Subject: Tracked bomb disposal robot for an airport

We equip airport security teams, and one airport has asked us for a radio-controlled, tracked bomb disposal robot with a gripping arm. It will work in terminals, baggage halls and on the apron, so that an officer can stay behind cover. We expect to take 20 a year.

It must pass between conveyors, so it may be 550 mm wide at most. It must turn on the spot on a 1.1 m stair landing, and climb stairs of 180 mm rise and 280 mm going. On the flat we want at least 0.8 m/s. Two people lift it into a van: no more than 50 kg and 900 mm high when folded, antennas included.

The arm must carry 6 kg at full stretch ahead. It must take objects up to 75 mm thick from the floor and from a 1.1 m check-in desk, in both cases 200 mm in front of the machine. A load must stay up if power fails.

The customer has a certified recoilless water disruptor, which the hand must carry and aim. It weighs 2 kg, is 535 mm long, and is held by its 36 mm barrel over a length of 125 mm. Its own controller needs its own pair of wires. Lamps and pointers fit on MIL-STD-1913 rail.

It runs for 2 hours on 24 V batteries, outdoors, from -10 to 50 °C, sealed to IP65. A stop button on the machine must cut every drive, but the pictures must stay live.

We aim at €60,000 a machine without the disruptor. Our builder is a small milling and turning shop. There is no money for casting dies, and its gear hobbing machine cannot feed the hob in radially.

Please send us a proposal.

**Design reasoning**

**What the stairs and the stretched arm ask**

A 180 by 280 stair has noses 333 mm apart on a slope of 33°. To stay on two noses at all times, the machine needs about 670 mm of ground contact. I budget 39.5 kg with the disruptor, or 45.5 kg (446 N) with the payload.

The arm sets the other load case. The desk is 1.1 m high. With the shoulder 383 mm up and the object 200 mm ahead of the wheels, the grip must be about 860 mm from the shoulder. I choose links of 352 and 335 mm and a hand that grips 244 mm ahead of the wrist, 931 mm in all. The payload's lever at the shoulder is then 0.93 m, or 55 Nm. The arm and disruptor, estimated at 14 kg with their centre 0.55 m out, add 76 Nm. The total is about 130 Nm.

**A short machine that can make itself long**

Two plain tracks with 670 mm of contact would bridge the stairs. Their front edge lies 0.33 m from the middle, so the weight resists tipping with about 150 Nm. The arm and payload ask about 137 Nm, as the shoulder lies 35 mm ahead of the middle. That is no working margin. Tracks with 930 mm of contact would cure it, but such a machine is over 1.1 m across its corners and cannot turn on the landing.

So each corner gets a 180 mm wheel and, outboard on the same axis, a tapered flipper track 250 mm between centres. Laid on the ground, the flippers give about 920 mm between tip axles and about 200 Nm against tipping ahead. Raised, they leave 610 mm over the wheels.

A single rigid arm of 930 mm would stand over 900 mm high or stick out beyond the hull. Two links fold to a height of about 790 mm.

**Two drives on one axis**

The wheel turns on a hollow 35 mm shaft, and a 20 mm axle passes through it to the flippers. Front and rear flippers move as pairs, so two drives serve four flippers.

Each wheel motor gives 4.3 Nm, and a 47:19 spur pair makes 10 Nm of it. Four wheels of 90 mm radius push with 444 N. The stairs ask 243 N with the payload on board. At 100 rpm the machine runs at 0.94 m/s.

A flipper pair that carries the whole loaded machine needs 446 N × 0.25 m = 112 Nm. The drive gives 88 Nm lasting and 125 Nm peak, and a clutch slips at 140 Nm to spare the teeth in a fall; their strength at that torque must still be worked out. One flipper may take all of that, through a 17 mm hexagon at the axle's end. Torsion there is 140,000 / (0.188 × 16.94³) = 153 MPa, against about 290 MPa at shear yield for 7075-T6. The 16.8 mm neck behind it sees 150 MPa before its notch factor. The axle can be aluminium only if neck and keyseats also pass for notches and fatigue, a sum to be done before release.

**Joints that hold without power**

Strain-wave reducers would be smaller, but they can be driven backward and cost more, which counts against the €60,000 aim. I use single-start worm sets with a starting efficiency of about 0.35. Below one half, a load cannot turn the motor. Every motor also has a power-off brake.

The shoulder's motor gives 5.4 Nm. Through 29:18 spur gears and a 42:1 worm set that makes about 120 Nm lasting, with 170 Nm peak. The elbow needs about 65 Nm and has 70. At the wrist the payload alone asks 14 Nm, and the drive has 25. The turret has 25 Nm; the loaded, stretched arm on a 10° slope asks 130 × sin 10° = 23 Nm, without bearing friction. The margins of elbow and turret are thin and rest on estimates. These sums, and the wrist's with the hand's own weight, must be redone with weighed parts.

Elbow and wrist share one housing, worm, wheel, hub and shaft. Their motors lie inside the arm's 46 mm carbon tubes. At 130 Nm the tube's 2 mm wall sees 45 MPa away from its cable hole. In the upper arm that 20 mm hole lies on the side in tension, and the stress there is yet to be reckoned.

**A hand for a claw and a disruptor**

One worm between two wheels closes both fingers, and a second link keeps each finger parallel. The drive's 16 Nm over two 56 mm cranks gives 143 N a finger. To hold 59 N between two pads needs a friction of 0.2, which ribbed rubber should give.

The disruptor lies above the hand in a 36 mm bore, on a MIL-STD-1913 rail. It pitches with the hand, and the aiming camera above it does the same.

**Twenty a year from a milling shop**

Die castings are out, as there is no money for dies. Hull sides, joint housings and hand are milled from 6061, with pocket corners at cutter radius. Most shafts, and the hubs of the worm wheels, are turned from 7075. Nose and tail of the hull are the same piece. Deck and floor are laser-cut. Battery cases, driver pods and camera housings are nylon printed from powder, which needs no tool. Tracks and wheel treads are moulded rubber, and an aramid ply keeps the track from stretching.

A throated worm wheel needs a hob fed in radially, which this shop cannot do. Worm wheels are therefore bought from stock, bored to order, and mounted on hubs and spindles that the shop turns. It cuts the worms and spur gears itself.

Motors, bearings, seals, cameras, radios, drivers and battery packs are bought.

**Power, cables and the stop button**

Two 24 V, 7.5 Ah packs hold 360 Wh, which lasts 3 hours at a mean 120 W. The stop button opens the contactor and takes away every driver's enable signal. Cameras, radios and computer hang on a separate supply ahead of the contactor, so the pictures stay.

Three cables leave the deck through connectors with different keying. One runs to the turret's motor box, which stands still. The other two loop up to the shoulder motor and the arm, and these loops are why the turret stops at 155° each way. Slip rings carry the wires through the wrist and roll axes. The disruptor has a screened pair of its own in the arm's cable.

**Assembly and service**

Bearings, hub shafts and wheel motors go into each hull side first. The right side then takes the flipper axles with their worm drives and the hull ends, the left side closes the frame, and floor and deck follow. Arm joints are built on the bench and screwed to the bonded tubes. The complete arm stands on four M6 screws and three plugs, all reached from outside. A hatch in the deck opens to the fuses. Wheels and flippers come off outward.

**Check against the brief**

- Width 550 mm: met, 491 mm over the screws in the hub discs.
- Turning in 1.1 m: met, about 950 mm with arm folded and flippers upright.
- Folded height 900 mm: met, about 790 mm; the antennas end near 695 mm.
- Mass 50 kg: 39.5 kg budgeted. The pieces may add up to about 45 kg, which is still inside, but a flipper pair would then have no margin to lift the machine with its payload; to be weighed, and lightened if so.
- Speed 0.8 m/s: met, 0.94 m/s.
- Stairs: the thrust is there. No track spans the 430 mm between front and rear wheels, so the machine dips as noses pass there; balance must be reckoned from the weighed masses, then ride, grip and balance are to be tested.
- 6 kg at full stretch ahead: the worm holds it. Lifting it with the disruptor on takes about 130 Nm, above the shoulder's lasting 120 and below its peak 170, so such lifts must be short. This stays open: how long the motor may give 130 Nm has to be found before release, and a stronger one fitted if that is too short. To be tested. The front flippers must be down.
- Reach 200 mm ahead: met at the floor, about 290 mm beyond lowered flippers. At the desk, met by sum for objects from about 35 mm high; flatter ones are missed, except at its edge. On its wheels the machine is too low: the wrist rises to 383 + 352 + 335 = 1,070 mm at most, so the hand comes from below the desk's top. Longer links would cure this, but they would load a shoulder that is already at its limit. Instead the machine stands up on its four flippers: turned 70° down, they lift it by 250 × sin 70° + 51 (tip radius) − 90 = 196 mm, on a stance of only about 600 mm. The shoulder is then 579 mm up, and an object 200 mm ahead of the flippers lies 517 mm ahead of it. With the hand tilted 5° down and its axis 33 mm over the desk, the wrist lies 276 mm ahead of the shoulder and 603 mm above it. That is √(276² + 603²) = 663 mm, and the links give 687. The hand clears the desk by only 4 mm, and the pads' lower edge is 25 mm over it, too high for flat objects. For these, more height under the shoulder has to be worked out; the model doesn't have it. Payload and arm ask at most 59 N × 0.55 m + 137 N × 0.34 m = 79 Nm about the middle, and the weight resists with 446 N × 0.30 m = 134 Nm. Reach and balance there with 6 kg must still be tried before release.
- 75 mm objects: met, 84 mm between the hook tips and 106 mm between the pads.
- Load stays up without power: met by worms and brakes in the arm (the shoulder's brake alone holds 0.14 × 49 × 29/18 × 42 = 464 Nm against 130), to be proved under vibration.
- Disruptor and accessory rail: met, with a 36.2 mm bore over 125 mm of barrel, its own pair of wires, and rails 21.2 mm wide.
- Two hours: 3 hours by the sum above, but the mean of 120 W is an estimate; to be tested, also in the cold.
- Stop with live pictures: met by the circuit.
- Radio control: two radios are aboard; the officer's control unit isn't in the model yet and must be chosen.
- IP65 and -10 to 50 °C: to be tested, once the heat in the sealed housings has been worked out.
- €60,000: not costed; quotes for parts and moulds are needed first. Worm sets, shared joints, equal hull ends and the lack of dies serve it.

Two further limits apply in use. Square to the side, the edge lies only 0.24 m out, so 6 kg at full stretch would tip the machine; there the arm must be drawn in. The computer must be made to refuse any move of arm, turret or flippers that would bring the centre of weight within 60 mm of the edge on which the machine stands. It reckons this from the joint angles and its attitude sensor, on slopes too, both with 6 kg in the claw and without. On the level, with the front flippers down, this costs no reach ahead: the centre lies 137 / 446 = 0.31 m out, and the edge 0.46 m. To the side it leaves (0.24 − 0.06) × 446 = 80 Nm, so a straight arm may hold the claw only about 0.58 m from the turret's axis. The masses must be weighed, and the limits programmed and tried with a dummy load, before any machine is released. With the disruptor fitted, its tail lies over the elbow and the wrist may rise only 3°. For free claw work it slides out of its holder.

design.py (build123d, millimetres) builds the pieces and their assembly, and ends with product, the parts list, where each made piece names the folder of its shop programs. Its other words: bodies: what moves as one, the first standing still; joins: how the copies of a body hold; joints: a tree, each at 0 in the pose drawn; stops: copies that meet at the end of a range; loops: pins that close a linkage; couples: gears, screws, belts and cables; rolls: how it runs on the floor; cables: drawn only; order: each copy with the way it comes from, and how far; show: about six seconds of the product at work; along: threaded on before the wire is fixed; yearly: how many are made in a year; spec: the ratings, loads, sizes and flows of such a product; drives: what moves each axis; tools: tool points with their payload; tolerances: datums, sizes and fits that matter, by piece. Part 1 of 4:

FILE: design.py
"""Four-flipper bomb disposal robot: turret arm, parallel claw, aiming camera and a bought disruptor."""
import math
from collections import defaultdict
from contextlib import contextmanager
from functools import partial

from build123d import *


FRONT_FLIPPER_UP, REAR_FLIPPER_UP = 68, 50
ARM_LEAN, ELBOW_BEND, WRIST_UP, CRANK_OUT = 3, 140, 0, 27
WRIST_RANGE = [-135, 135]

# Hull, from its middle at axle height
AXLE_Z, AXLE_Y = 90, 215
HULL_Y, HULL_Z, FACET, CHIN = 278, 63, 32, 22
CHIN_ANGLE = math.degrees(math.atan(FACET / CHIN))
SIDE_IN, SIDE_OUT, SIDE_SKIN, END_BACK = 106, 128, 2.5, 222
DECK_X, DECK_Y, DECK_T, FLOOR_Y, FLOOR_T = 114, 236, 3, 252, 2.5
DECK_UNDER, FLOOR_TOP = HULL_Z - DECK_T, DECK_T - HULL_Z
FLOOR_UNDER = FLOOR_TOP - FLOOR_T
LEDGE_X = 110
LEDGE_ROW = [-196 + 56 * k for k in range(8)]
FLOOR_ROW = [-196, -90, 0, 90, 196]
BROW_ROW, BROW_Y = [-75 + 25 * k for k in range(7)], 229
CHIN_ROW, CHIN_Y = [-80, -35, 35, 80], 245
END_SCREWS = [(270, 20), (270, -20), (240, 51), (243, -52)]
BEZEL_SCREWS = [(x, z) for x in (-30, 30) for z in (-21, 0, 21)]
EYE_SCREWS = [(-20, 0), (20, 0)]
NOSE_WALL, LAMP_Z = 4, 47
LAMP_SCREWS = [(-27, 0), (27, 0)]
HATCH_Y, HATCH_T, HATCH_OPENING = -128, 5, (66, 36)
HATCH_GROOVE = (2.7, 1.5)  # squeezes a cord of 2 by 25%
HATCH_SCREWS = [(x, y) for x in (-72, -24, 24, 72) for y in (-43, 43)]
FUSE_HATCH_Y, FUSE_HATCH_T, FUSE_OPENING = 82, 3, (35, 50)  # over the board's fuses and plugs
FUSE_HATCH_SCREWS = [(x, y) for x in (-42, 42) for y in (-54, 0, 54)]
RAIL_X, RAIL_H, RAIL_W = 93, 9, 21.2  # MIL-STD-1913
ANTENNA_Y, ANTENNA_FOOT_H, ANTENNA_ROOF, ANTENNA_TOE = 198, 36, 3, 4
ANTENNA_SCREWS, COAX_Z = [(0, -22), (0, 22)], ANTENNA_FOOT_H - ANTENNA_ROOF - 7
TNC = 11.1  # 7/16-28 UNEF, IEC 61169-17
BATTERY_OUT, BATTERY_Y, BATTERY_Z = 174, 115, (-36, 60)
BATTERY_SCREWS = [(y, z) for y in (-108, 108) for z in (-26, 50)]
BATTERY_LEAD, BATTERY_PINS = (0, 12), [(-108, 12), (108, 12)]
GASKET_T, GASKET_GAP = 3, 2  # closed-cell EPDM foam, squeezed by a third
CONNECTORS, CONNECTOR_OUT, CONNECTOR_UP = [(-63, 114), (-63, 146), (-63, -50)], 30, 17
CLIP_X = -121
STOP_BUTTON, MAIN_SWITCH, VENT, CHARGE_SOCKET = (40, 178), (63, 140), (63, 112), (0, 178)

# Electrics on the floor
BOARD_SIZE, BOARD_T, BOARD_LIFT, STANDOFF_HOLE = (110, 150), 1.6, 7.5, 4.2
BOARD_HOLES = [(x, y) for x in (-50, 50) for y in (-70, 0, 70)]
FLOOR_UNITS = {"Dual servo driver": [(x, y) for x in (-80, 80) for y in (-38, 38)], "Radio": [(-66, 122), (66, 122)], "Contactor": [(66, -112)],
               "Brake resistor": [(33, -112)], "Ideal diode": [(-33, -112)], "Disruptor controller": [(-66, -112)]}
PLUGS = {"battery": (-28, -58), "fuse": (-4, -58), "contactor": (24, -56), "coil": (42, -56), "brake resistor": (-46, -34), "computer": (0, 4),
         "driver 1": (-15, 64), "driver 2": (-5, 64), "driver 3": (15, 64), "driver 4": (5, 64), "arm": (-33, 62), "right radio": (-47, 46), "left radio": (47, 46),
         "stop button": (28, 69), "main switch": (28, 60), "charger": (40, 61), "right charge": (-46, -47), "left charge": (-46, -57)}
PLUGS.update({f"signals {k}": (1.2 * PLUGS[f"driver {k}"][0], 31) for k in range(1, 5)})
UNIT_SCREWS = [(0, -24), (0, 24)]

# Corner, as distances from the robot's middle plane
GEAR_MODULE, HUB_TEETH, PINION_TEETH = 1.5, 47, 19
DRIVE_Y = AXLE_Y - GEAR_MODULE * (HUB_TEETH + PINION_TEETH) / 2
MOUNT_T, MOUNT_SCREWS = 4, [(y, z) for y in (-14, 14) for z in (-48, 48)]
HUB_GEAR, HUB_BEARINGS, HUB_END = (110, 120), (126, 148), 229.7
CARRIER_END, CARRIER_PCD = 162, 65
WHEEL, WHEEL_HUB, SPROCKET = (140, 183), 172, (198, 226)
TRACK_MID, TRACK_W, PLATE_GAP, PLATE_T = 212, 50, 38, 5
PLATE_IN = TRACK_MID + PLATE_GAP / 2
PLATE_OUT = PLATE_IN + PLATE_T
DISC_D, DISC_T, DISC_PCD = 72, 4, 58
DISC_BOSS_D, DISC_BOSS_L, AXLE_HEX = 27, 16, 17
AXLE_NECK_D, AXLE_NECK_W, AXLE_NECK_R = 16.8, 4, 1
AXLE_SEAL, AXLE_SHOULDER, AXLE_END = HUB_END - DISC_BOSS_L, PLATE_IN - DISC_BOSS_L, PLATE_OUT + DISC_T - 0.5
FLIPPER, DRUM_R, IDLER_R, PLATE_INSET = 250, 81, 43, 16
BELT_T, CLEAT_R, LUG_R, LUG_W, CLEATS, NOTCHES = 4, 4, 3, 16, 35, 20
CORD_OUT, CORD_T, CORD_W = 1, 0.8, 42
CLEAT_OUT, HORN_W, HORN_H, HORN_Z, HORN_PHASE = BELT_T + 0.5, 8, 8, (14.5, 20.5), 0.28
SPOKES, SPOKE_W, NAVE_D, PLATE_BEARING = 8, 4, 47, 190.6
TAKE_UP, CAM_R, CAM_RISE, CAM_PIN_D = (-6, 4), 13.5, 12, 3  # the cam rises so much in a turn
CAM_PIN = (FLIPPER - CAM_R - CAM_PIN_D / 2, 0)
TAPER = math.degrees(math.asin((DRUM_R - IDLER_R) / FLIPPER))
SPACER_ROW, SPACER_LINE, GUIDE_ROW, GUIDE_T = (75, 115, 155, 195), 60.5, (95, 175), 7
GUIDE_RESTS, REST_L = (65, 135, 195), 8  # posts that back the guide's ends and middle on a stair's nose

# Worm sets: normal module, worm pitch diameter, length of the thread at its root
WORM, CLAW_WORM = (2, 22.8, 32), (1.25, 13.9, 20)
WHEEL_TEETH, SHOULDER_TEETH, CLAW_TEETH = 32, 42, 24
WHEEL_W, SHOULDER_WHEEL_W, CLAW_WHEEL_W = 16, 18, 10
JOINT_HEX, SHOULDER_HEX, SHIM_T = 21, 27, 0.5
RIM_D, SHOULDER_RIM_D, RIM_PRESS, CLUTCH_GROOVE, CLUTCH_RING_W = 45, 66, 0.05, 43, 12
WORM_OFFSET, SHOULDER_OFFSET = 43.5, 53.5
BLOCK_W, BLOCK_H, BLOCK_BEARING, MOTOR_PLATE_T = 36, 33, 22, 5
BLOCK_FEET = [(y, z) for y in (-14, 14) for z in (-18, 18)]
BLOCK_SCREWS = [(x, y) for x in (-12.8, 12.8) for y in (-14.5, 14.5)]
HANGER_T, HANGER_SCREWS, AXLE_ENCODER_X = 5, [(-12.5, 1), (-12.5, 27)], 14.4
HANGER_PINS, HANGER_PIN_DEPTH = [(-12.5, -8), (12.5, 27)], 6
SPUR_TEETH, IDLER_TEETH, SMALL_TEETH, SPUR_W, SPUR_HUB, WORM_STUB = 29, 23, 18, 10, 3.5, 10

# Pedestal and turret, in the robot's frame
TURRET_Y, PEDESTAL_X, PEDESTAL_Z, CEILING = -50, 72, (208, 260), 246
LEG_MID, LEG_TOP, LEG_FOOT, LEG_X = -44, (70, 96), 109, 58
LEG_SCREWS, TOE_Y, TOE_H = [(78, 222), (78, 244)], 136, 8
SLEW_Z, SLEW_H, SLEW_INNER_PCD, SLEW_OUTER_PCD = 253, 15, 45, 83
TURRET_WORM_Z = CEILING - 0.5 - BLOCK_W / 2
PAN_SCREWS = [(x, y) for x in (-54, 54) for y in (-105, 16)]
BOX_X, BOX_Y, BOX_Z = (-129, -82), (-103, 24), (178, 257)
COLLARS = [(-85, 230), (TURRET_Y + WORM_OFFSET, TURRET_WORM_Z)]
COLLAR_PCD, BOX_INLET = 44, (BOX_X[0] + 5.5, TURRET_WORM_Z)
BOX_SCREWS = [(COLLARS[0][0] + COLLAR_PCD / 2, COLLARS[0][1])] + [(COLLARS[1][0] + s * COLLAR_PCD / 2, TURRET_WORM_Z) for s in (-1, 1)]
BOX_LID_SCREWS = [(y, z) for y in (BOX_Y[0] + 5, BOX_Y[1] - 5) for z in (BOX_Z[0] + 5, BOX_Z[1] - 5)]
TURRET_TOP, TURRET_SCREWS = 274, [(x, y) for x in (-12, 12) for y in (-36, 36)]
TURRET_SWING, STOP_R, STOP_D, STOP_Z = 155, 55, 8, 249  # the controller keeps 5 degrees off the stop pin

# Shoulder, from its axis
SHOULDER_Y, SHOULDER_Z, DRUM_AF, DRUM_X, DRUM_PCD = -35, 383, 100, 29, 99
CASE_Y, CASE_LID_T, SHOULDER_MOTOR, SLEEVE_L = (-80, -60), 7, (-62, -80), 162
CASE_SCREWS = [(x, z) for x in (-15, 15) for z in (-41, -66)]
CASE_LID_SCREWS = [(-66, -51.5), (-28, -41), (22, -33), (22, -77), (-4, -100), (-82, -102)]
SHOULDER_SQUARE, SHOULDER_HUB, DRUM_BORE, SHOULDER_ENCODER = 17, 13.85, 92, (-13.5, 0)
SLEEVE_SCREWS = [(-20.5, 0), (20.5, 0)]
SLEEVE_INLET = (0, -13)  # for the encoder's lead
CHEEK_X, CHEEK_R, CHEEK_COVER_X, BRIDGE_Z, BRIDGE_Y = (31, 43), 48, 56, (56, 72), 30
BRIDGE_SCREWS = [(x, y) for x in (-37, 37) for y in (-23, 23)]
BRIDGE_FRONT_SCREWS = [(-27, 64), (27, 64)]
CHEEK_SCREWS = [(-26, 30), (26, 30), (0, -39)]

# Arm; a pitch joint has X along its tube and Z along its axis, toward the output
ARM_X, UPPER_ARM, FOREARM, FOREARM_SIDE = -12, 352, 335, 94
ARM_INLET = (ARM_X, BRIDGE_Z[1] + 7)
TUBE_D, TUBE_WALL, SOCKET_W, SOCKET_END = 46, 2, 52, 108
JOINT_D, JOINT_Z, JOINT_COVER_T, JOINT_FOOT, JOINT_TOP = 92, 38, 6, -44, 38
JOINT_WORM_BEARINGS = (-41, 28)
SOCKET_FLANGE, SOCKET_FLOOR, SOCKET_MOUTH, HUB_FLOOR = (-65, -60), -62, -92, 55
FOOT_Y, FOOT_Z = (-71, 29), 29
FOOT_SCREWS = [(y, z) for y in (23.5, -23.5, -65.5) for z in (-23.5, 23.5)]  # four round the tube keep the sealed face shut
SOCKET_PINS, SOCKET_SIDE_PIN, ROOT_PINS = (-70, -85), -72, (84, 101)
FOREARM_PLATE_SCREWS = [(71, -21), (71, 21)]
COVER_PCD, CAP_PCD, WORM_CAP_PCD, FLANGE_PCD, FLANGE_Z = 78, 55, 34, 44, 46
FLANGE_PINS, FLANGE_PIN_D = [(0, -21), (0, 21)], 5  # dowels that carry the elbow's torque from the shaft to the forearm
JOINT_BORE, CAPSULE_D, CAPSULE_L = 71, 12.5, 24
ENCODER_DUCT_Y, ENCODER_OUTLET = -28.5, (0, -24.6)
HUB_Z = (FOREARM_SIDE - SOCKET_W / 2, FOREARM_SIDE + SOCKET_W / 2)
POD_AT, POD_L, POD_SKIRT, POD_SEAM, POD_H = 158, 76, 15, 35, 45
POD_OUTLET, POD_INLET = (-4, 29), (6, 29)  # trunk and encoder lead
POD_SCREWS = [(x, y) for x in (-33, 33) for y in (-13.5, 13.5)]

# Hand, from the roll axis under the wrist axis; -Y is ahead
WRIST_ABOVE, HAND_X, HAND_Y, HAND_Z, TAIL_END = 28, 34, (-82, 58), (-34, 60), 155
ROLL_TEETH, ROLL_BEARINGS, ROLL_GEAR_Y = 35, (-81, 33), 43
ROLL_MOTOR_Z = GEAR_MODULE * (ROLL_TEETH + SMALL_TEETH) / 2
TAIL_SCREWS = [(x, z) for x in (-28.5, 28.5) for z in (-28.5, 54.5)]
BAY_SCREWS = [(y, z) for y in (-76.5, 36) for z in (-24, 26, 50)]
BULGE_X, BULGE_SCREWS = 52, [(y, z) for y in (-40, -12, 16) for z in (-16, 24)]
HAND_DUCT, GRIP_CAMERA, VIDEO_SWITCH = (-22, 27), (0, 48), (-48, 28)
TAIL_SOCKETS = {"Disruptor connector": (108, 0), "Camera connector": (128, 0)}
TAIL_BOSSES = [(-13, 84), (-13, 146)]
RING_D, RING_Y = 84, (-93, -85)
RING_SCREWS = [(x, z) for x in (-27, 27) for z in (-12, 7)]
CRANK_PIVOT, LINK_OFFSET, CRANK, CRANK_PCD = (22, -133), (-14, 27), 56, 15
LINK_PIVOT = (CRANK_PIVOT[0] + LINK_OFFSET[0], CRANK_PIVOT[1] - LINK_OFFSET[1])
CLAW_Z, CLAW_LID_T, CRANK_Z, FINGER_T, LUG_Z, CORE_UNDER, CORE_TOP = 20, 6, 20.3, 5, 8.5, -14, 19.5
CLAW_SCREWS = [(s * x, y) for s in (-1, 1) for x, y in ((44.5, -133), (22, -110))] + [(0, -163)]
FINGER_SCREWS = [(0, 23), (-8, 70)]
TOOL_Z, HOLDER_Y, HOLDER_TOP, MUZZLE, NUT_Y = 118, (-72, 53), 143, -222, (-157, -142)
TOOL_RAIL_SCREWS, JAW_SCREWS = (-50, 10), [(y, 79) for y in (-8, 13, 34)]
SIDE_RAIL, SIDE_RAIL_SCREWS = (-26, 40), (-20, 34)
RECOIL_PIN_Y, TOOL_TRAVEL = -14, 50
MAST_SCREWS, MAST_FOOT = [(0, -55), (0, 45)], HOLDER_TOP + 10
CAMERA_X, CAMERA_Y, CAMERA_Z = 36, (-25, 40), (186, 240)
LENS_Z = sum(CAMERA_Z) / 2
CAMERA_OUTLET = (0, LENS_Z + 12)
CAMERA_BACK = 7  # wall and posts, which leave room for the plug
CAMERA_SCREWS = [(x, LENS_Z + z) for x in (-30, 30) for z in (-20, 20)]
HOOD_SCREWS = [(-18, LENS_Z - 7), (-8, LENS_Z + 7)]

# Standards
PITCH = {2: 0.4, 3: 0.5, 4: 0.7, 5: 0.8, 6: 1.0, 8: 0.5, TNC: 25.4 / 28, 12: 1.5, 16: 1.0, 20: 1.5}
CLEAR = {2: 2.4, 3: 3.4, 4: 4.5, 5: 5.5, 6: 6.6}
HEAD = {2: 3.8, 3: 5.5, 4: 7, 5: 8.5, 6: 10}
HEX_KEY = {2: 1.5, 3: 2.5, 4: 3, 5: 4, 6: 5}
KEY_DEPTH = {3: 1.8, 4: 2.5, 6: 3.5}  # DIN 6885: depth in the shaft by the key's height
CIRCLIP = {20: (19, 1.2), 35: (33, 1.5), 45: (42.5, 1.75)}  # DIN 471: groove diameter, thickness
GEARHEAD = {42: (28, 35, 4, 12), 32: (16, 26, 3, 8), 22: (10, 17, 2, 4)}  # pilot, screw circle, thread, shaft
GROMMET = {2.5: 4.5, 5: 8, 6: 9, 7: 10}  # hole by the cable's diameter
LEAD_IN, SLIP, HUB_SLIP, PRESS, PLASTIC_PRESS, RUBBER_PRESS = 0.5, 0.03, 0.07, 0.02, 0.1, 0.2
EDGE_BREAK = 0.3


# ---------------------------------------------------------------- sketches and features
# A sketch across X is drawn in (y, z), across Y in (x, z), across Z in (x, y).

def polar(r, angle, centre=(0, 0)):
    return centre[0] + r * math.cos(math.radians(angle)), centre[1] + r * math.sin(math.radians(angle))


def bolt_circle(d, count, start=0, centre=(0, 0)):
    return [polar(d / 2, start + 360 * k / count, centre) for k in range(count)]


def both_sides(points):
    """A half outline and its mirror image in the second axis."""
    return points + [(-u, v) for u, v in reversed(points) if u]


def disc(d, *centres):
    with BuildSketch() as sketch:
        with Locations(*(centres or [(0, 0)])):
            Circle(d / 2)
    return sketch.sketch


def outline(points):
    turn = sum(a[0] * b[1] - a[1] * b[0] for a, b in zip(points, points[1:] + points[:1]))
    with BuildSketch() as sketch:
        Polygon(*(points if turn > 0 else points[::-1]), align=None)
    return sketch.sketch


def slab(u0, u1, v0, v1, r=0, bevel=0):
    with BuildSketch() as sketch:
        with Locations(((u0 + u1) / 2, (v0 + v1) / 2)):
            Rectangle(abs(u1 - u0), abs(v1 - v0))
        if r:
            fillet(sketch.vertices(), r)
        if bevel:
            chamfer(sketch.vertices(), bevel)
    return sketch.sketch


def slot(a, b, width):
    with BuildSketch() as sketch:
        SlotCenterPoint(((a[0] + b[0]) / 2, (a[1] + b[1]) / 2), b, width)
    return sketch.sketch


def teardrop(r0, r1, length):
    """Two circles, length apart, and their common tangents."""
    a = 90 - math.degrees(math.asin((r0 - r1) / length))
    with BuildSketch() as sketch:
        with BuildLine():
            root = ThreePointArc(polar(r0, a), (-r0, 0), polar(r0, -a))
            tip = ThreePointArc(polar(r1, -a, (length, 0)), (length + r1, 0), polar(r1, a, (length, 0)))
            Line(root @ 1, tip @ 0)
            Line(tip @ 1, root @ 0)
        make_face()
    return sketch.sketch


def rounded(sketch, outer=0, inner=0):
    """The sketch with a radius on its outside corners, its inside corners, or both."""
    def corners(face, outside):
        for vertex in face.vertices():
            p = Vector(vertex)
            ways = [e.tangent_at(t) * (1 - 2 * t) for e in face.edges() for t in (0, 1) if (e.position_at(t) - p).length < 1e-4]
            middle = ways[0] + ways[1]
            if middle.length > 0.05 and face.is_inside(p + middle.normalized() * 0.05) == outside:
                yield vertex

    faces = []
    for face in sketch.faces():
        for r, outside in ((inner, False), (outer, True)):
            if r and (found := list(corners(face, outside))):
                face = face.fillet_2d(r, found)
        faces.append(face)
    return Sketch(faces)


AXES = {"X": Vector(1, 0, 0), "Y": Vector(0, 1, 0), "Z": Vector(0, 0, 1)}


def spot(point, at, axis):
    u, v = point
    return Vector({"X": (at, u, v), "Y": (u, at, v), "Z": (u, v, at)}[axis])


def facing(point, at, way=1, axis="Z"):
    """A place on a face across the axis, with its Z along (way = 1) or against (way = -1) that axis."""
    return Plane(spot(point, at, axis), x_dir=AXES["Y" if axis == "X" else "X"], z_dir=AXES[axis] * way).location


def pad(sketch, start, end, axis="Z", mode=Mode.ADD):
    place = facing((0, 0), start, -1 if axis == "Y" else 1, axis)
    extrude((place * sketch).faces(), end - start, dir=AXES[axis], mode=mode)


pocket = partial(pad, mode=Mode.SUBTRACT)
trim = partial(pad, mode=Mode.INTERSECT)


def spun(profile):
    """A solid of revolution about Z from corners (diameter, z) or (diameter, z, chamfer)."""
    corners = [Vector(p[0] / 2, 0, p[1]) for p in profile]
    points = []
    for k, (corner, given) in enumerate(zip(corners, profile)):
        neighbours = corners[k - 1], corners[(k + 1) % len(corners)]
        points += [corner + (n - corner).normalized() * given[2] for n in neighbours] if len(given) > 2 else [corner]
    return Solid.revolve(Face(Wire.make_polygon(points)), 360, Axis.Z)


def turned(*profile):
    add(spun(profile))


def sink(profile, points, face, depth, axis, frame=Location()):
    """Cuts a hole of that profile at each point, from the face toward the sign of depth."""
    tool = spun(profile)
    add([frame * facing(p, face, math.copysign(1, depth), axis) * tool for p in points], mode=Mode.SUBTRACT)


def holes(points, d, face, depth, axis="Z", **where):
    sink([(0, 0), (d, 0), (d, abs(depth)), (0, abs(depth))], points, face, depth, axis, **where)


def tapped(points, m, face, depth, axis="Z", **where):
    """Blind threads, with the tap drill two pitches deeper. Threads that go through are plain holes."""
    length, core = abs(depth), m - PITCH[m]
    end = length + 2 * PITCH[m]
    sink([(0, 0), (m, 0), (m, length), (core, length), (core, end), (0, end + 0.18 * core)], points, face, depth, axis, **where)


def counterbored(points, m, face, depth, axis="Z", head=None):
    d, head = HEAD[m] + (1 if m > 3 else 0.6), head or m + 0.3
    sink([(0, 0), (d, 0), (d, head), (CLEAR[m], head), (CLEAR[m], abs(depth)), (0, abs(depth))], points, face, depth, axis)


def countersunk(points, m, face, depth, axis="Z"):
    d = 2.24 * m  # ISO 10642
    sink([(0, 0), (d, 0), (CLEAR[m], (d - CLEAR[m]) / 2), (CLEAR[m], abs(depth)), (0, abs(depth))], points, face, depth, axis)


def seat(points, d, face, depth, axis="Z"):
    """Bores that fit, with a lead-in."""
    sink([(0, 0), (d + 2 * LEAD_IN, 0), (d, LEAD_IN), (d, abs(depth)), (0, abs(depth))], points, face, depth, axis)


CENTRE, OVER = [(0, 0)], Rot(180, 0, 0)


def lift(z):
    return Pos(0, 0, z)


def motor_screws(size, centre=(0, 0)):
    return bolt_circle(GEARHEAD[size][1], 4, 45, centre)


def motor_face(size, centre, face, depth, axis="Z"):
    """Pilot bore and sunk screws for a gearhead, cut from the side of its shaft."""
    pilot, _, m, _ = GEARHEAD[size]
    holes([centre], pilot + 0.1, face, depth, axis)
    countersunk(motor_screws(size, centre), m, face, depth, axis)


def keyseat(d, key, middle, open_end=0, side=1):
    """A keyseat on that side of X in a shaft along Z; key is (width, height, length). It may run out of the shaft's end, toward +Z (1) or -Z (-1)."""
    w, h, length = key
    half = (length if key in SQUARE_ENDED else length - w) / 2
    ends = [(0, middle + s * (half + 6 * (s == open_end))) for s in (-1, 1)]
    pocket(slot(*ends, w), side * (d / 2 - KEY_DEPTH[h]), side * (d / 2 + 2 * abs(open_end)), "X")


def keyway_top(d, key):
    return d / 2 - KEY_DEPTH[key[1]] + key[1] + 0.2


def wheel_hub(d, width, boss, half, across):
    """A worm wheel is pressed on over its key, against the flange; a hexagon drives the shaft."""
    rim, d = width / 2, d + RIM_PRESS
    turned((0, -half), (boss, -half, 0.5), (boss, -rim - 2), (d + 4, -rim - 2), (d + 4, -rim), (d, -rim), (d, rim, LEAD_IN), (boss, rim), (boss, half, 0.5), (0, half))
    keyseat(d, RIM_KEY, rim - RIM_KEY[2] / 2, 1)
    pocket(hexagon(across), -half, half)


def keyed_bore(d, key, start, end):
    seat(CENTRE, d, start, end - start)
    seat(CENTRE, d, end, -1)
    pocket(slab(0, keyway_top(d, key), -key[0] / 2, key[0] / 2), start, end)


def square_end(across, start, end):
    half = across / 2 - SLIP
    pocket(disc(3 * across) - slab(-half, half, -half, half), start, end)


def hexagon(across):
    return outline(bolt_circle(across / math.cos(math.pi / 6), 6))


def clip_groove(d, start, way):
    """Corners of a DIN 471 groove that begins at start, in the order of rising z."""
    groove, t = CIRCLIP[round(d)]
    z0, z1 = sorted((start, start + way * (t + 0.1)))
    return [(d, z0), (groove, z0), (groove, z1), (d, z1)]


BACKLASH, RIM_ADDENDUM = 0.08, 1.4  # of the module; a worm wheel's rim stands over its throat


def toothed(module, teeth, helix=0, shift=0, addendum=1):
    """Involute teeth of 20 degrees, one of them on +X; shift and addendum are in modules."""
    slant = math.cos(math.radians(helix))
    pitch, pressure = module * teeth / 2 / slant, math.atan(math.tan(math.radians(20)) / slant)
    base, root, tip = pitch * math.cos(pressure), pitch + (shift - 1.25) * module, pitch + addendum * module
    thickness = math.pi / 2 - BACKLASH + 2 * shift * math.tan(math.radians(20))

    def half(r):
        roll = math.acos(min(base / r, 1))
        return math.degrees(thickness / teeth + math.tan(pressure) - pressure - math.tan(roll) + roll)

    start, edges = max(base, root + 0.15 * module * bool(helix)), []
    for k in range(teeth):
        a, step = 360 * k / teeth, 360 / teeth
        for side in (-1, 1):
            edges.append(Edge.make_three_point_arc(*[polar(r, a + side * half(r)) for r in (start, 0.6 * start + 0.4 * tip, tip)]))
            if start > root:
                edges.append(Edge.make_line(*[polar(r, a + side * half(r)) for r in (root, start)]))
        edges.append(Edge.make_three_point_arc(polar(tip, a - half(tip)), polar(tip, a), polar(tip, a + half(tip))))
        edges.append(Edge.make_three_point_arc(polar(root, a + half(root)), polar(root, a + step / 2), polar(root, a + step - half(root))))
    return Face(Wire(edges))


def lead_angle(worm):
    return math.degrees(math.asin(worm[0] / worm[1]))


def lead(worm):
    return round(math.pi * worm[0] / math.cos(math.radians(lead_angle(worm))), 3)


def worm_wheel_teeth(worm, teeth, width):
    """A throated, right-handed wheel about z = 0: roots, flanks and tips wrap round the worm, and bear on it along a line."""
    (module, d, _), helix = worm, lead_angle(worm)
    pitch, hob = module * teeth / 2 / math.cos(math.radians(helix)), d / 2 + 1.25 * module
    twist = math.degrees(math.tan(math.radians(helix)) / pitch)
    shifts = {z: (hob - math.sqrt(hob ** 2 - z ** 2)) / module for z in (width * k / 4 for k in range(-2, 3))}
    add(Solid.make_loft([Pos(0, 0, z) * Rot(0, 0, z * twist) * toothed(module, teeth, helix, shift, RIM_ADDENDUM).outer_wire() for z, shift in shifts.items()]))
    Torus(pitch + d / 2, d / 2 - module, rotation=(0, 0, 180 / teeth), mode=Mode.SUBTRACT)


def worm_root_width(worm):
    return round(lead(worm) / 2 + 0.1 - 2.5 * worm[0] * math.tan(math.radians(20)), 1)


def worm_blank(worm, neck):
    """Corners of the worm's outside, between two necks. Its ends are coned at 45 degrees, so that the thread runs out blunt."""
    d, z = worm[1] + 2 * worm[0], worm[2] / 2
    crest = z - (d - neck) / 2
    return [(neck, -z), (d, -crest), (d, crest), (neck, z)]


def worm_thread(worm):
    """One right-handed start, cut in bar that is bought hardened and tempered; its groove crosses +X at z = 0."""
    module, d, length = worm
    root, top, step = d / 2 - 1.25 * module, d / 2 + module + 0.2, lead(worm)
    narrow = worm_root_width(worm) / 2
    wide = narrow + (top - root) * math.tan(math.radians(20))
    section = Face(Wire.make_polygon([(root, 0, -narrow), (top, 0, -wide), (top, 0, wide), (root, 0, narrow)]))
    groove = Solid.sweep(section, Wire([Edge.make_helix(step, step, d / 2)]), is_frenet=True)
    turns = math.ceil((length / 2 + wide) / step)
    for k in range(-turns, turns):
        add(Pos(0, 0, k * step) * groove, mode=Mode.SUBTRACT, clean=False)


DRUM_KEY, WHEEL_KEY = (6, 4, 45), (6, 6, 20)  # DIN 6885 A; the thin hollow shafts take the low form
SQUARE_ENDED = HUB_KEY, AXLE_KEY, RIM_KEY, GEAR_KEY = (6, 4, 10), (6, 6, 22), (6, 6, 16), (3, 3, 14)  # DIN 6885 B, which bears over its whole length
SHAFT_KEY = {8: GEAR_KEY, WORM_STUB: GEAR_KEY, 12: (4, 4, 14)}  # on gearheads and worms, by the shaft's diameter


# ---------------------------------------------------------------- hull

def hull_outline():
    return outline(both_sides([(HULL_Y - CHIN, -HULL_Z), (HULL_Y, FACET - HULL_Z), (HULL_Y, HULL_Z - FACET), (HULL_Y - FACET, HULL_Z)]))


AXLES = [(-AXLE_Y, 0), (AXLE_Y, 0)]
SIDE_SCREWS = [(s * y, z) for s in (-1, 1) for y, z in END_SCREWS]
BROW = Plane((0, FACET / 2 - HULL_Y, HULL_Z - FACET / 2), x_dir=(1, 0, 0), z_dir=(0, -1, 1)).location
DECK_SCREWS = [(s * LEDGE_X, y) for s in (-1, 1) for y in LEDGE_ROW] + [(x, s * BROW_Y) for s in (-1, 1) for x in BROW_ROW]
FLOOR_SCREWS = [(s * LEDGE_X, y) for s in (-1, 1) for y in FLOOR_ROW] + [(x, s * CHIN_Y) for s in (-1, 1) for x in CHIN_ROW]
RAIL_ROW = [LEG_MID - LEG_FOOT, LEG_MID + LEG_FOOT, ANTENNA_Y]
RAIL_SCREWS = [(s * RAIL_X, y) for s in (-1, 1) for y in RAIL_ROW]
TOE_ROW = [LEG_MID - TOE_Y, LEG_MID + TOE_Y]
COAX_HOLES = [(-70, 172), (70, 172)]
FLOOR_BLOCK_SCREWS = [(x, s * AXLE_Y + y) for s in (-1, 1) for x, y in BLOCK_FEET]
FLOOR_UNIT_SCREWS = [(x + u, y + v) for spots in FLOOR_UNITS.values() for x, y in spots for u, v in UNIT_SCREWS]


def make_hull_side():
    """A ribbed tray that is also the case of two wheel gears."""
    skin = SIDE_OUT - SIDE_SKIN
    half_bay = [(112, 55.5), (145, 55.5), (147, 43.5), (184, 43.5), (186, 55.5), (225, 55.5), (263.5, 24)]
    bay = half_bay + [(y, -z) for y, z in reversed(half_bay)]
    with BuildPart() as side:
        pad(hull_outline(), SIDE_IN, SIDE_OUT, "X")
        pocket(slab(-104, 104, -55.5, 55.5, r=7), SIDE_IN, SIDE_OUT - 2, "X")
        for s in (-1, 1):
            room = rounded(outline([(s * y, z) for y, z in bay]), outer=4.5)
            pocket(room, SIDE_IN, skin, "X")
        pad(disc(75, *AXLES), SIDE_OUT - 5, SIDE_OUT, "X")
        pocket(slab(-DECK_X - 0.2, DECK_X + 0.2, -DECK_Y - 0.2, DECK_Y + 0.2, r=4), DECK_UNDER, HULL_Z)
        pocket(slab(-DECK_X - 0.2, DECK_X + 0.2, -FLOOR_Y - 0.2, FLOOR_Y + 0.2, r=4), -HULL_Z, FLOOR_TOP)
        holes(AXLES, 44, SIDE_OUT, -10, "X")
        seat(AXLES, 47, SIDE_OUT, HUB_BEARINGS[0] - SIDE_OUT, "X")
        holes([p for c in AXLES for p in bolt_circle(CARRIER_PCD, 4, 45, c)], 4, SIDE_OUT, -10, "X")
        counterbored(SIDE_SCREWS, 4, SIDE_OUT, SIDE_IN - SIDE_OUT, "X")
        tapped([(s * DRIVE_Y + y, z) for s in (-1, 1) for y, z in MOUNT_SCREWS], 4, SIDE_IN, 8, "X")
        tapped(BATTERY_SCREWS, 4, SIDE_OUT, -8, "X")
        seat(BATTERY_PINS, 4 - PRESS, SIDE_OUT, -8, "X")
        pocket(Pos(*BATTERY_LEAD) * slab(-17, 17, -8, 8, r=4.5), SIDE_IN, SIDE_OUT, "X")
        holes([(LEDGE_X, y) for y in LEDGE_ROW], 3, DECK_UNDER, -9)
        holes([(LEDGE_X, y) for y in FLOOR_ROW], 3, FLOOR_TOP, 9)
    return side.part


def make_hull_end():
    """The faceted nose, hollowed in steps; the tail is the same piece."""
    inside = SIDE_IN - 9
    with BuildPart() as end:
        pad(hull_outline() & slab(-HULL_Y, -END_BACK, -HULL_Z, HULL_Z), -SIDE_IN, SIDE_IN, "X")
        pocket(slab(-DECK_Y - 0.2, 0, DECK_UNDER, HULL_Z), -SIDE_IN, SIDE_IN, "X")
        pocket(slab(-FLOOR_Y - 0.2, 0, -HULL_Z, FLOOR_TOP), -SIDE_IN, SIDE_IN, "X")
        pocket(slab(-260, 0, -44, 43), -SIDE_IN, SIDE_IN, "X")
        pocket(slab(-236, 0, -HULL_Z, 0), -SIDE_IN, SIDE_IN, "X")
        for y, low, high in ((252, -55, 54), (260, -52, 43), (267, -42, 39), (HULL_Y - NOSE_WALL, -32, 32)):
            pocket(slab(-inside, inside, low, high, r=9), -y, -END_BACK, "Y")
        pocket(slab(-28, 28, FLOOR_TOP, 0), -250, -END_BACK, "Y")
        for s in (-1, 1):
            holes([(-y, z) for y, z in END_SCREWS[:2]], 4, s * SIDE_IN, -s * 12, "X")
            tapped([(-y, z) for y, z in END_SCREWS[2:]], 4, s * SIDE_IN, -s * 8.5, "X")
        holes([(x, -BROW_Y) for x in BROW_ROW], 3, DECK_UNDER, -8)
        holes([(x, -CHIN_Y) for x in CHIN_ROW], 3, FLOOR_TOP, 8)
        holes(BEZEL_SCREWS, 3, -HULL_Y, NOSE_WALL, "Y")
        countersunk(EYE_SCREWS, 3, -HULL_Y, NOSE_WALL, "Y")
        holes(CENTRE, 15, -HULL_Y, NOSE_WALL, "Y")
        holes(LAMP_SCREWS, 3, 0, -12, frame=BROW)
        holes(CENTRE, 8.5, 0, -12, frame=BROW)
    return end.part


def hatch_rim(opening, out):
    """An opening in the deck, grown by that much."""
    x, y = opening
    return slab(-x - out, x + out, -y - out, y + out, r=6 + out)


def seal_groove(opening):
    pocket(hatch_rim(opening, 1 + HATCH_GROOVE[0]) - hatch_rim(opening, 1), 0, HATCH_GROOVE[1])


def make_deck():
    with BuildPart() as deck:
        pad(slab(-DECK_X, DECK_X, -DECK_Y, DECK_Y, r=4), 0, DECK_T)
        for middle, opening, points in ((HATCH_Y, HATCH_OPENING, HATCH_SCREWS), (FUSE_HATCH_Y, FUSE_OPENING, FUSE_HATCH_SCREWS)):
            pocket(Pos(0, middle) * hatch_rim(opening, 0), 0, DECK_T)
            holes([(x, middle + y) for x, y in points], 3, 0, DECK_T)
        holes(DECK_SCREWS, CLEAR[3], 0, DECK_T)
        holes(RAIL_SCREWS, CLEAR[6], 0, DECK_T)
        holes(CONNECTORS, 20.3, 0, DECK_T)
        holes([VENT, MAIN_SWITCH, CHARGE_SOCKET], 12, 0, DECK_T)
        holes([STOP_BUTTON], 16, 0, DECK_T)
        holes(COAX_HOLES, GROMMET[2.5], 0, DECK_T)
    return deck.part


def make_floor():
    with BuildPart() as floor:
        pad(slab(-DECK_X, DECK_X, -FLOOR_Y, FLOOR_Y, r=4), 0, FLOOR_T)
        holes(FLOOR_SCREWS + FLOOR_UNIT_SCREWS, CLEAR[3], 0, FLOOR_T)
        holes(FLOOR_BLOCK_SCREWS, CLEAR[4], 0, FLOOR_T)
        holes(BOARD_HOLES, STANDOFF_HOLE, 0, FLOOR_T)
    return floor.part


def make_finned_hatch():
    """Carrier and heat sink of the computer."""
    with BuildPart() as hatch:
        pad(slab(-78, 78, -50, 50, r=5), 0, HATCH_T)
        pocket(Sketch() + [slot((x, -33), (x, 33), 3.2) for x in range(-55, 56, 5) if abs(x) > 5], HATCH_T - 2.5, HATCH_T)
        seal_groove(HATCH_OPENING)
        holes(HATCH_SCREWS + UNIT_SCREWS, CLEAR[3], 0, HATCH_T)
    return hatch.part


def make_fuse_hatch():
    """Behind the pedestal, where a hand reaches the fuses and the plugs of the deck's leads."""
    with BuildPart() as hatch:
        pad(slab(-46, 46, -58, 58, r=4), 0, FUSE_HATCH_T)
        seal_groove(FUSE_OPENING)
        pocket(hatch_rim(FUSE_OPENING, -1), 0, HATCH_GROOVE[1])
        holes(FUSE_HATCH_SCREWS, CLEAR[3], 0, FUSE_HATCH_T)
    return hatch.part


def make_camera_bezel():
    with BuildPart() as bezel:
        pad(slab(-36, 36, -27, 27, r=4), 0, 4)
        pocket(slab(-16.2, 16.2, -14.2, 14.2, r=3.2), 0, 2.1)
        pocket(slab(-13, 13, -11, 11, r=3.2), 0, 4)
        holes(BEZEL_SCREWS, CLEAR[3], 0, 4)
    return bezel.part


def make_camera_window():
    with BuildPart() as window:
        pad(slab(-16, 16, -14, 14, r=3.2), 0, 2)
    return window.part


def make_lamp_hood():
    y, z = -HULL_Y, HULL_Z - FACET
    with BuildPart() as hood:
        pad(outline([(y + 2, z + 2), (y + 31, z + 31), (y + 31, z + 35), (y + 2, z + 35), (y - 2, z + 31), (y - 2, z + 6)]), -19, 19, "X")
        pad(outline([(y + 5, z + 5), (y + 29, z + 29), (y + 26, z + 32), (y + 2, z + 8)]), -35, 35, "X")
        holes([(0, LAMP_Z)], 10.2, y - 2, 30, "Y")
        holes(LAMP_SCREWS, CLEAR[3], 0, 6, frame=BROW)
    return hood.part


def make_battery_case():
    low, high = BATTERY_Z
    with BuildPart() as case:
        pad(slab(-BATTERY_Y, BATTERY_Y, low, high, r=4), SIDE_OUT + GASKET_GAP, BATTERY_OUT, "X")
        pad(disc(9, *BATTERY_SCREWS), SIDE_OUT, SIDE_OUT + GASKET_GAP, "X")
        chamfer(case.faces().sort_by(Axis.X)[-1].edges(), 2)
        pocket(slab(-101, 101, low + 2.5, high - 3.5, r=3), SIDE_OUT, BATTERY_OUT - 3, "X")
        for s in (-1, 1):
            pocket(slab(s * 100, s * (BATTERY_Y - 2.5), low + 18, high - 18), SIDE_OUT, BATTERY_OUT - 3, "X")
        for (y, z), play in zip(BATTERY_PINS, (0.1, 0.6)):
            pad(slab(y - 5, y + 5, z - 5, z + 5), SIDE_OUT + GASKET_GAP, BATTERY_OUT - 3, "X")
            pocket(slot((y - play, z), (y + play, z), 4.4), SIDE_OUT, SIDE_OUT + 12, "X")
        for z in (low + 28, high - 36):
            pocket(slab(-BATTERY_Y, BATTERY_Y, z - 1.5, z + 1.5), BATTERY_OUT - 1.2, BATTERY_OUT, "X")
        for k, y in enumerate(range(-72, 73, 36)):
            base, apex = (SIDE_OUT + 7, BATTERY_OUT - 8)[::1 if k % 2 else -1]
            pocket(rounded(outline([(base, y - 29), (base, y + 29), (apex, y)]), outer=2), high - 1.8, high)
        counterbored(BATTERY_SCREWS, 4, BATTERY_OUT, SIDE_OUT - BATTERY_OUT, "X", head=BATTERY_OUT - SIDE_OUT - 5)
    return case.part


def make_battery_gasket():
    low, high = BATTERY_Z
    with BuildPart() as gasket:
        pad(slab(-BATTERY_Y, BATTERY_Y, low, high, r=4) - slab(-100, 100, low + 6, high - 7, r=3), 0, GASKET_T)
        pocket(Sketch() + [slot((y, z), (2 * y, z), 9.4) for y, z in BATTERY_SCREWS], 0, GASKET_T)
        holes(BATTERY_PINS, 4.4, 0, GASKET_T)
    return gasket.part


def rail_section(play=0):
    half = RAIL_W / 2 + play
    return outline(both_sides([(half - 2.8, 0), (half - 2.8, 3.3), (half - 2.5, 3.3), (half, 5.8), (half, 6.5), (half - 2.5, RAIL_H)]))


def rail(start, end, lands):
    """MIL-STD-1913 rail along Y, with no slots at its screws."""
    pad(rail_section(), start, end, "Y")
    slots = [y for y in range(start + 8, end - 4, 10) if all(abs(y - at) > 9 for at in lands)]
    pocket(Sketch() + [slab(-RAIL_W, RAIL_W, y - 2.65, y + 2.65) for y in slots], RAIL_H - 3, RAIL_H)


def make_deck_rail():
    """It is screwed to the deck from inside; pedestal and antennas are screwed to it from outside."""
    antenna_row = [ANTENNA_Y + y for _, y in ANTENNA_SCREWS]
    with BuildPart() as deck_rail:
        rail(-190, 226, RAIL_ROW + TOE_ROW + antenna_row)
        holes([(0, y) for y in RAIL_ROW + TOE_ROW], 6, 0, RAIL_H)
        holes([(0, y) for y in antenna_row], 4, 0, RAIL_H)
    return deck_rail.part


def make_antenna_foot():
    """The TNC jack slides in from the front with its lead, and its nut clamps the roof."""
    roof = ANTENNA_FOOT_H - ANTENNA_ROOF
    with BuildPart() as foot:
        pad(rounded(slab(-15, 15, 0, 24) + slab(-27, 27, 0, ANTENNA_TOE), inner=3.2), -10, 10, "X")
        pad(disc(30, (0, 24)) & slab(-15, 15, 24, ANTENNA_FOOT_H), -10, 10, "X")
        pad(disc(20, (0, 22)), -14, 14, "X")
        pocket(slab(-7.5, 7.5, roof - 18, roof, r=4.2), -15, 8, "Y")
        pocket(slot((0, -20), (0, 0), TNC + 0.3), roof - 1, ANTENNA_FOOT_H)
        holes(ANTENNA_SCREWS, CLEAR[4], 0, ANTENNA_TOE)
    return foot.part


# ---------------------------------------------------------------- wheels and flippers

def make_motor_mount():
    with BuildPart() as mount:
        pad(slab(-21, 21, -54, 54, r=6), 0, MOUNT_T)
        pocket(disc(18, (0, -34), (0, 34)), 0, MOUNT_T)
        motor_face(42, (0, 0), MOUNT_T, -MOUNT_T)
        holes(MOUNT_SCREWS, CLEAR[4], 0, MOUNT_T)
    return mount.part


def make_bearing_carrier():
    lip = HUB_BEARINGS[1] + 7.1
    with BuildPart() as carrier:
        turned((47, SIDE_OUT, LEAD_IN), (75, SIDE_OUT, 0.5), (75, SIDE_OUT + 5, 0.5), (54, SIDE_OUT + 5), (54, CARRIER_END, 0.5),
               (47, CARRIER_END, LEAD_IN), (47, CARRIER_END - 4), (44, CARRIER_END - 4), (44, lip), (47, lip))
        holes(bolt_circle(CARRIER_PCD, 4, 45), CLEAR[4], SIDE_OUT, 5)
    return carrier.part


def make_bearing_spacer():
    length = HUB_BEARINGS[1] - HUB_BEARINGS[0] - 7
    with BuildPart() as spacer:
        turned((43.4, 0), (46.8, 0, 0.3), (46.8, length, 0.3), (43.4, length))
    return spacer.part

def make_hub_shaft():
    """Bearings, sleeve and wheels slide on; each end of the bore takes a bush and a seal, the outer one behind the hub disc's boss."""
    start, d = HUB_GEAR[0] - 3.5, 35 - PRESS
    with BuildPart() as shaft:
        turned((28, start, LEAD_IN), (35, start, LEAD_IN), *clip_groove(35, HUB_GEAR[0], -1), (35, HUB_GEAR[1]), (39, HUB_GEAR[1]),
               (39, HUB_BEARINGS[0]), (d, HUB_BEARINGS[0]), *clip_groove(d, SPROCKET[1], 1), (d, HUB_END, LEAD_IN), (28, HUB_END, LEAD_IN),
               (28, AXLE_SEAL - 19), (26.5, AXLE_SEAL - 19), (26.5, start + 19), (28, start + 19))
        keyseat(35, HUB_KEY, sum(HUB_GEAR) / 2, -1)
        keyseat(35, DRUM_KEY, SPROCKET[0])
    return shaft.part


def make_hub_gear():
    with BuildPart() as gear:
        pad(toothed(GEAR_MODULE, HUB_TEETH), 0, SPUR_W)
        keyed_bore(35 + HUB_SLIP, HUB_KEY, 0, SPUR_W)
        holes(bolt_circle(51, 12, 15), 9.5, 0, SPUR_W)
    return gear.part


def shaft_gear(teeth, d, hub=SPUR_HUB):
    pad(toothed(GEAR_MODULE, teeth), 0, SPUR_W)
    pad(disc(d + 7), 0, SPUR_W + hub)
    keyed_bore(d, SHAFT_KEY[d], 0, SPUR_W + hub)


def make_drive_pinion():
    with BuildPart() as pinion:
        shaft_gear(PINION_TEETH, 12, 0)
    return pinion.part


def between_spokes():
    spokes = [Rot(0, 0, 360 * k / SPOKES) * slab(0, DRUM_R, -SPOKE_W / 2, SPOKE_W / 2) for k in range(SPOKES)]
    return rounded(disc(2 * DRUM_R - 11) - disc(NAVE_D + 1) - spokes, outer=6.5)


def make_wheel_drum():
    """Its nave carries the bearing of the inner flipper plate, which floats 0.4 each way."""
    (inner, outer), shoulder = WHEEL, PLATE_BEARING - 0.4
    with BuildPart() as drum:
        turned((0, WHEEL_HUB), (2 * DRUM_R - 4, WHEEL_HUB), (2 * DRUM_R - 4, inner), (2 * DRUM_R, inner, 0.5), (2 * DRUM_R, outer, 0.5), (NAVE_D, outer),
               (NAVE_D, shoulder), (45 - PRESS, shoulder), (45 - PRESS, SPROCKET[0], LEAD_IN), (0, SPROCKET[0]))
        keyed_bore(35 + HUB_SLIP, DRUM_KEY, WHEEL_HUB, SPROCKET[0])
        pocket(between_spokes(), WHEEL_HUB, outer)
    return drum.part


def make_wheel_tread():
    with BuildPart() as tread:
        pad(disc(2 * (DRUM_R + BELT_T)), 2, WHEEL[1] - WHEEL[0] - 2)
        pad(disc(2 * CLEAT_R, *bolt_circle(2 * (AXLE_Z - CLEAT_R), NOTCHES)), 0, WHEEL[1] - WHEEL[0])
        pocket(disc(2 * DRUM_R), 0, WHEEL[1] - WHEEL[0])
    return tread.part


def make_sprocket():
    half, notches = (SPROCKET[1] - SPROCKET[0]) / 2, bolt_circle(2 * DRUM_R, NOTCHES)
    with BuildPart() as sprocket:
        pad(disc(2 * DRUM_R) - disc(2 * LUG_R + 1, *notches), -half, half)
        for s in (-1, 1):
            pocket(rounded(disc(2 * DRUM_R - 5) - disc(2 * LUG_R + 4.4, *notches), outer=4.5) - disc(NAVE_D), s * 4.5, s * half)
        pocket(between_spokes(), -half, half)
        keyed_bore(35 + HUB_SLIP, DRUM_KEY, -half, half)
    return sprocket.part


def track_stations(out, phase=0):
    """A point at each cleat, or that share of a pitch further on, and that far outside the track's inner face; the middle cleat of the list lies on -X."""
    r0, r1 = DRUM_R + CORD_OUT, IDLER_R + CORD_OUT
    wrap, run = r0 * math.radians(90 + TAPER), FLIPPER * math.cos(math.radians(TAPER))
    half = wrap + run + r1 * math.radians(90 - TAPER)
    points = []
    for k in range(-(CLEATS // 2), CLEATS // 2 + 1):
        s = 2 * half * abs(k + phase) / CLEATS
        if s < wrap:
            x, y = polar(DRUM_R + out, 180 - math.degrees(s / r0))
        elif s < wrap + run:
            x, y = polar(s - wrap, -TAPER, polar(DRUM_R + out, 90 - TAPER))
        else:
            x, y = polar(IDLER_R + out, 90 - TAPER - math.degrees((s - wrap - run) / r1), (FLIPPER, 0))
        points.append((x, math.copysign(y, k + phase)))
    return points


def track_band(inner, outer):
    return teardrop(DRUM_R + outer, IDLER_R + outer, FLIPPER) - teardrop(DRUM_R + inner, IDLER_R + inner, FLIPPER)


def track_cord():
    with BuildPart() as cord:
        pad(track_band(CORD_OUT - CORD_T / 2, CORD_OUT + CORD_T / 2), -CORD_W / 2, CORD_W / 2)
    return cord.part


def make_track():
    """Moulded round its cord ply, with a pin in each cleat. Inside, lugs drive it, and two staggered rows of horns straddle sprocket, guides and idler."""
    cord = track_cord()
    with BuildPart() as track:
        pad(track_band(0, BELT_T), 2 - TRACK_W / 2, TRACK_W / 2 - 2)
        pad(disc(2 * CLEAT_R, *track_stations(CLEAT_OUT)), -TRACK_W / 2, TRACK_W / 2)
        pad(disc(2 * LUG_R, *track_stations(0)), -LUG_W / 2, LUG_W / 2)
        for s in (-1, 1):
            ends = zip(*(track_stations(out, s * HORN_PHASE) for out in (-0.5, HORN_W / 2 - HORN_H)))
            pad(Sketch() + [slot(root, tip, HORN_W) for root, tip in ends], s * HORN_Z[0], s * HORN_Z[1])
        holes(track_stations(CLEAT_OUT), 3 - 2 * RUBBER_PRESS, -TRACK_W / 2, TRACK_W)
        holes(track_stations(0, 0.5), 1.5, -TRACK_W / 2, TRACK_W)  # marks of the ribs that carry the ply in the mould
        add(cord, mode=Mode.SUBTRACT)
    return track.part


PLATE_SCREWS = [polar(t, -s * TAPER, polar(SPACER_LINE, s * (90 - TAPER))) for s in (-1, 1) for t in SPACER_ROW]


def flipper_plate():
    """The ribbed face is at z = PLATE_T. The idler's axle is clamped in the slot, and its cam bears on the pin beside it."""
    r0, r1, (slack, taut) = DRUM_R - PLATE_INSET, IDLER_R - PLATE_INSET, [(FLIPPER + t, 0) for t in TAKE_UP]
    ribs = [slot((150, 0), (x, s * y), 4) for s in (-1, 1) for x, y in ((35, 60), (180, 45))] + [slot((0, 0), (FLIPPER, 0), 4)]
    pad(teardrop(r0, r1, FLIPPER), 0, PLATE_T)
    pocket(rounded(teardrop(r0 - 9, r1 - 9, FLIPPER) - ribs - disc(DISC_D + 2) - slot(CAM_PIN, taut, 13), outer=3.5), 1.5, PLATE_T)
    pocket(slot(slack, taut, CLEAR[5]), 0, PLATE_T)
    holes(PLATE_SCREWS, CLEAR[3], 0, PLATE_T)
    seat([CAM_PIN], CAM_PIN_D - PRESS, 0, PLATE_T - 1)


def make_outer_flipper_plate():
    with BuildPart() as plate:
        flipper_plate()
        seat(CENTRE, 30, PLATE_T, -PLATE_T)
        holes(bolt_circle(DISC_PCD, 6), 4, 0, PLATE_T)
    return plate.part


def make_inner_flipper_plate():
    """It runs on the wheel's nave, so that the two plates take a side load as a box."""
    face = TRACK_MID - PLATE_GAP / 2 - PLATE_BEARING - 7
    with BuildPart() as plate:
        flipper_plate()
        pad(disc(64), face, 0)
        seat(CENTRE, 58 - PRESS, face, 7)
        holes(CENTRE, 55, 0, PLATE_T)
    return plate.part


def make_flipper_spacer():
    """X runs along the track, Y toward it."""
    with BuildPart() as spacer:
        ladder = slab(GUIDE_RESTS[0] - REST_L / 2, SPACER_ROW[-1], -3.5, 3.5) + [slab(t - 4, t + 4, -PLATE_GAP / 2, PLATE_GAP / 2) for t in SPACER_ROW]
        pad(rounded(ladder, inner=4.5), SPACER_LINE - 4, SPACER_LINE + 4, "Y")
        pad(Sketch() + [slab(t - 7, t + 7, -3.5, 3.5) for t in GUIDE_ROW], SPACER_LINE, DRUM_R - GUIDE_T, "Y")
        pad(Sketch() + [slab(t - REST_L / 2, t + REST_L / 2, -3.5, 3.5) for t in GUIDE_RESTS], SPACER_LINE, DRUM_R - GUIDE_T, "Y")
        for s in (-1, 1):
            tapped([(t, SPACER_LINE) for t in SPACER_ROW], 3, s * PLATE_GAP / 2, -s * 6)
        tapped([(t, 0) for t in GUIDE_ROW], 3, DRUM_R - GUIDE_T, -6, "Y")
    return spacer.part


def make_track_guide():
    start, end, top = SPACER_ROW[0] - 15, SPACER_ROW[-1] + 8, DRUM_R - 0.2
    with BuildPart() as guide:
        pad(slab(start, end, 1 - HORN_Z[0], HORN_Z[0] - 1, r=3), DRUM_R - GUIDE_T, top, "Y")
        pocket(slab(start, end, -LUG_W / 2 - 1, LUG_W / 2 + 1), DRUM_R - LUG_R - 0.5, top, "Y")
        countersunk([(t, 0) for t in GUIDE_ROW], 3, DRUM_R - LUG_R - 0.5, -GUIDE_T, "Y")
    return guide.part


def make_tip_idler():
    d, groove, w, bore = 2 * IDLER_R, 2 * (IDLER_R - LUG_R - 1), LUG_W / 2 + 1, 26 - PLASTIC_PRESS
    with BuildPart() as idler:
        turned((bore, -14, LEAD_IN), (d, -14, 1), (d, -w), (groove, -w), (groove, w), (d, w), (d, 14, 1), (bore, 14, LEAD_IN), (bore, 6), (22, 6), (22, -6), (bore, -6))
        holes(bolt_circle(52, 6, 30), 22, -14, 28)
    return idler.part


def make_idler_axle():
    """A little short, so that its screws clamp cams and inner rings."""
    half = PLATE_GAP / 2 - 0.3
    with BuildPart() as axle:
        turned((0, -half), (10, -half, LEAD_IN), (10, -6), (13, -6), (13, 6), (10, 6), (10, half, LEAD_IN), (0, half))
        for s in (-1, 1):
            tapped(CENTRE, 5, s * half, -s * 10)
    return axle.part


def make_tension_cam():
    """A snail at each end of the idler's axle. Pushed round by its nose, it jacks the axle away from a pin in the plate"""
    slack, taut = (180 + 360 * t / CAM_RISE for t in TAKE_UP)
    rim = [polar(CAM_R + CAM_RISE * (a - 180) / 360, a) for a in (slack, 60, 120, 180, 240, 270, taut)]
    with BuildPart() as cam:
        with BuildSketch(Plane.XY.offset(1)):
            with BuildLine():
                for k in (0, 2, 4):
                    ThreePointArc(*rim[k:k + 3])
                Line(rim[-1], rim[0])
            make_face()
        extrude(amount=4, dir=(0, 0, 1))
        pad(disc(14), 0, 1)
        holes(CENTRE, 10.1, 0, 5)
    return cam.part


def make_hub_disc():
    """Its boss reaches into the hub shaft, clear of the bore, and takes the axle's hexagon; the mouth's chamfer clears the radius of the axle's neck."""
    face, mouth = PLATE_OUT + DISC_T, AXLE_HEX + 2 * AXLE_NECK_R
    with BuildPart() as hub:
        turned((0, AXLE_SHOULDER + mouth / 2), (mouth, AXLE_SHOULDER), (DISC_BOSS_D, AXLE_SHOULDER, LEAD_IN), (DISC_BOSS_D, PLATE_IN), (30 - SLIP, PLATE_IN, LEAD_IN),
               (30 - SLIP, PLATE_OUT), (DISC_D, PLATE_OUT), (DISC_D, face, 1), (0, face))
        pocket(hexagon(AXLE_HEX), AXLE_SHOULDER, face)
        holes(bolt_circle(DISC_PCD, 6), CLEAR[4], PLATE_OUT, DISC_T)
    return hub.part


def make_flipper_axle():
    """A hexagon at each end bears the clutch's whole slip torque. Its flats run out in a rounded neck, and the centre screw draws the hub disc against the shoulder behind it."""
    start = AXLE_SHOULDER + AXLE_NECK_W
    half = [(20, AXLE_SHOULDER), (AXLE_NECK_D, AXLE_SHOULDER), (AXLE_NECK_D, start), (20, start), (20, AXLE_END, 1), (0, AXLE_END)]
    with BuildPart() as axle:
        turned(*[(d, -z, *bevel) for d, z, *bevel in reversed(half)], *half)
        fillet(axle.edges().filter_by(GeomType.CIRCLE).group_by(SortBy.RADIUS)[0], AXLE_NECK_R)
        for s in (-1, 1):
            keyseat(20, AXLE_KEY, 0, side=s)
            pocket(disc(30) - hexagon(AXLE_HEX - 2 * SLIP), s * (start - AXLE_NECK_R), s * AXLE_END)
            tapped(CENTRE, 6, s * AXLE_END, -s * 15)
    return axle.part


# ---------------------------------------------------------------- worm drive of flippers and turret

def make_clutch_hub():
    """The wheel runs on two lands, between a flange and a circlip. Under a blow it slips on the tolerance ring in the groove; the angle is read on the shaft."""
    d, rim, ring_end, top = RIM_D - 2 * SLIP, WHEEL_W / 2, CLUTCH_RING_W / 2 + 0.1, keyway_top(20 + SLIP, AXLE_KEY)
    with BuildPart() as hub:
        turned((0, -12), (32, -12, 0.5), (32, -rim - 2), (RIM_D + 5, -rim - 2), (RIM_D + 5, -rim), (d, -rim), (d, -ring_end), (CLUTCH_GROOVE, -ring_end),
               (CLUTCH_GROOVE, ring_end), (d, ring_end), *clip_groove(d, rim, 1), (d, 12, LEAD_IN), (0, 12))
        keyed_bore(20 + SLIP, AXLE_KEY, -12, 12)
        pocket(slab(-top, 0, -AXLE_KEY[0] / 2, AXLE_KEY[0] / 2), -12, 12)
    return hub.part


def make_socket_worm():
    """Takes the gearhead's shaft in its -Z end, and the key in a slot."""
    b = BLOCK_BEARING
    with BuildPart() as worm:
        turned((0, -b - 8), (12, -b - 8, LEAD_IN), (12, -b), (16, -b), *worm_blank(WORM, 16), (16, b), (12, b), (12, b + 8, LEAD_IN), (0, b + 8))
        seat(CENTRE, 8, -b - 8, 17)
        pocket(slot((0, -b - 12), (0, GEAR_KEY[2] - b - 8), GEAR_KEY[0]), 3, WORM[1] / 2, "X")
        worm_thread(WORM)
    return worm.part
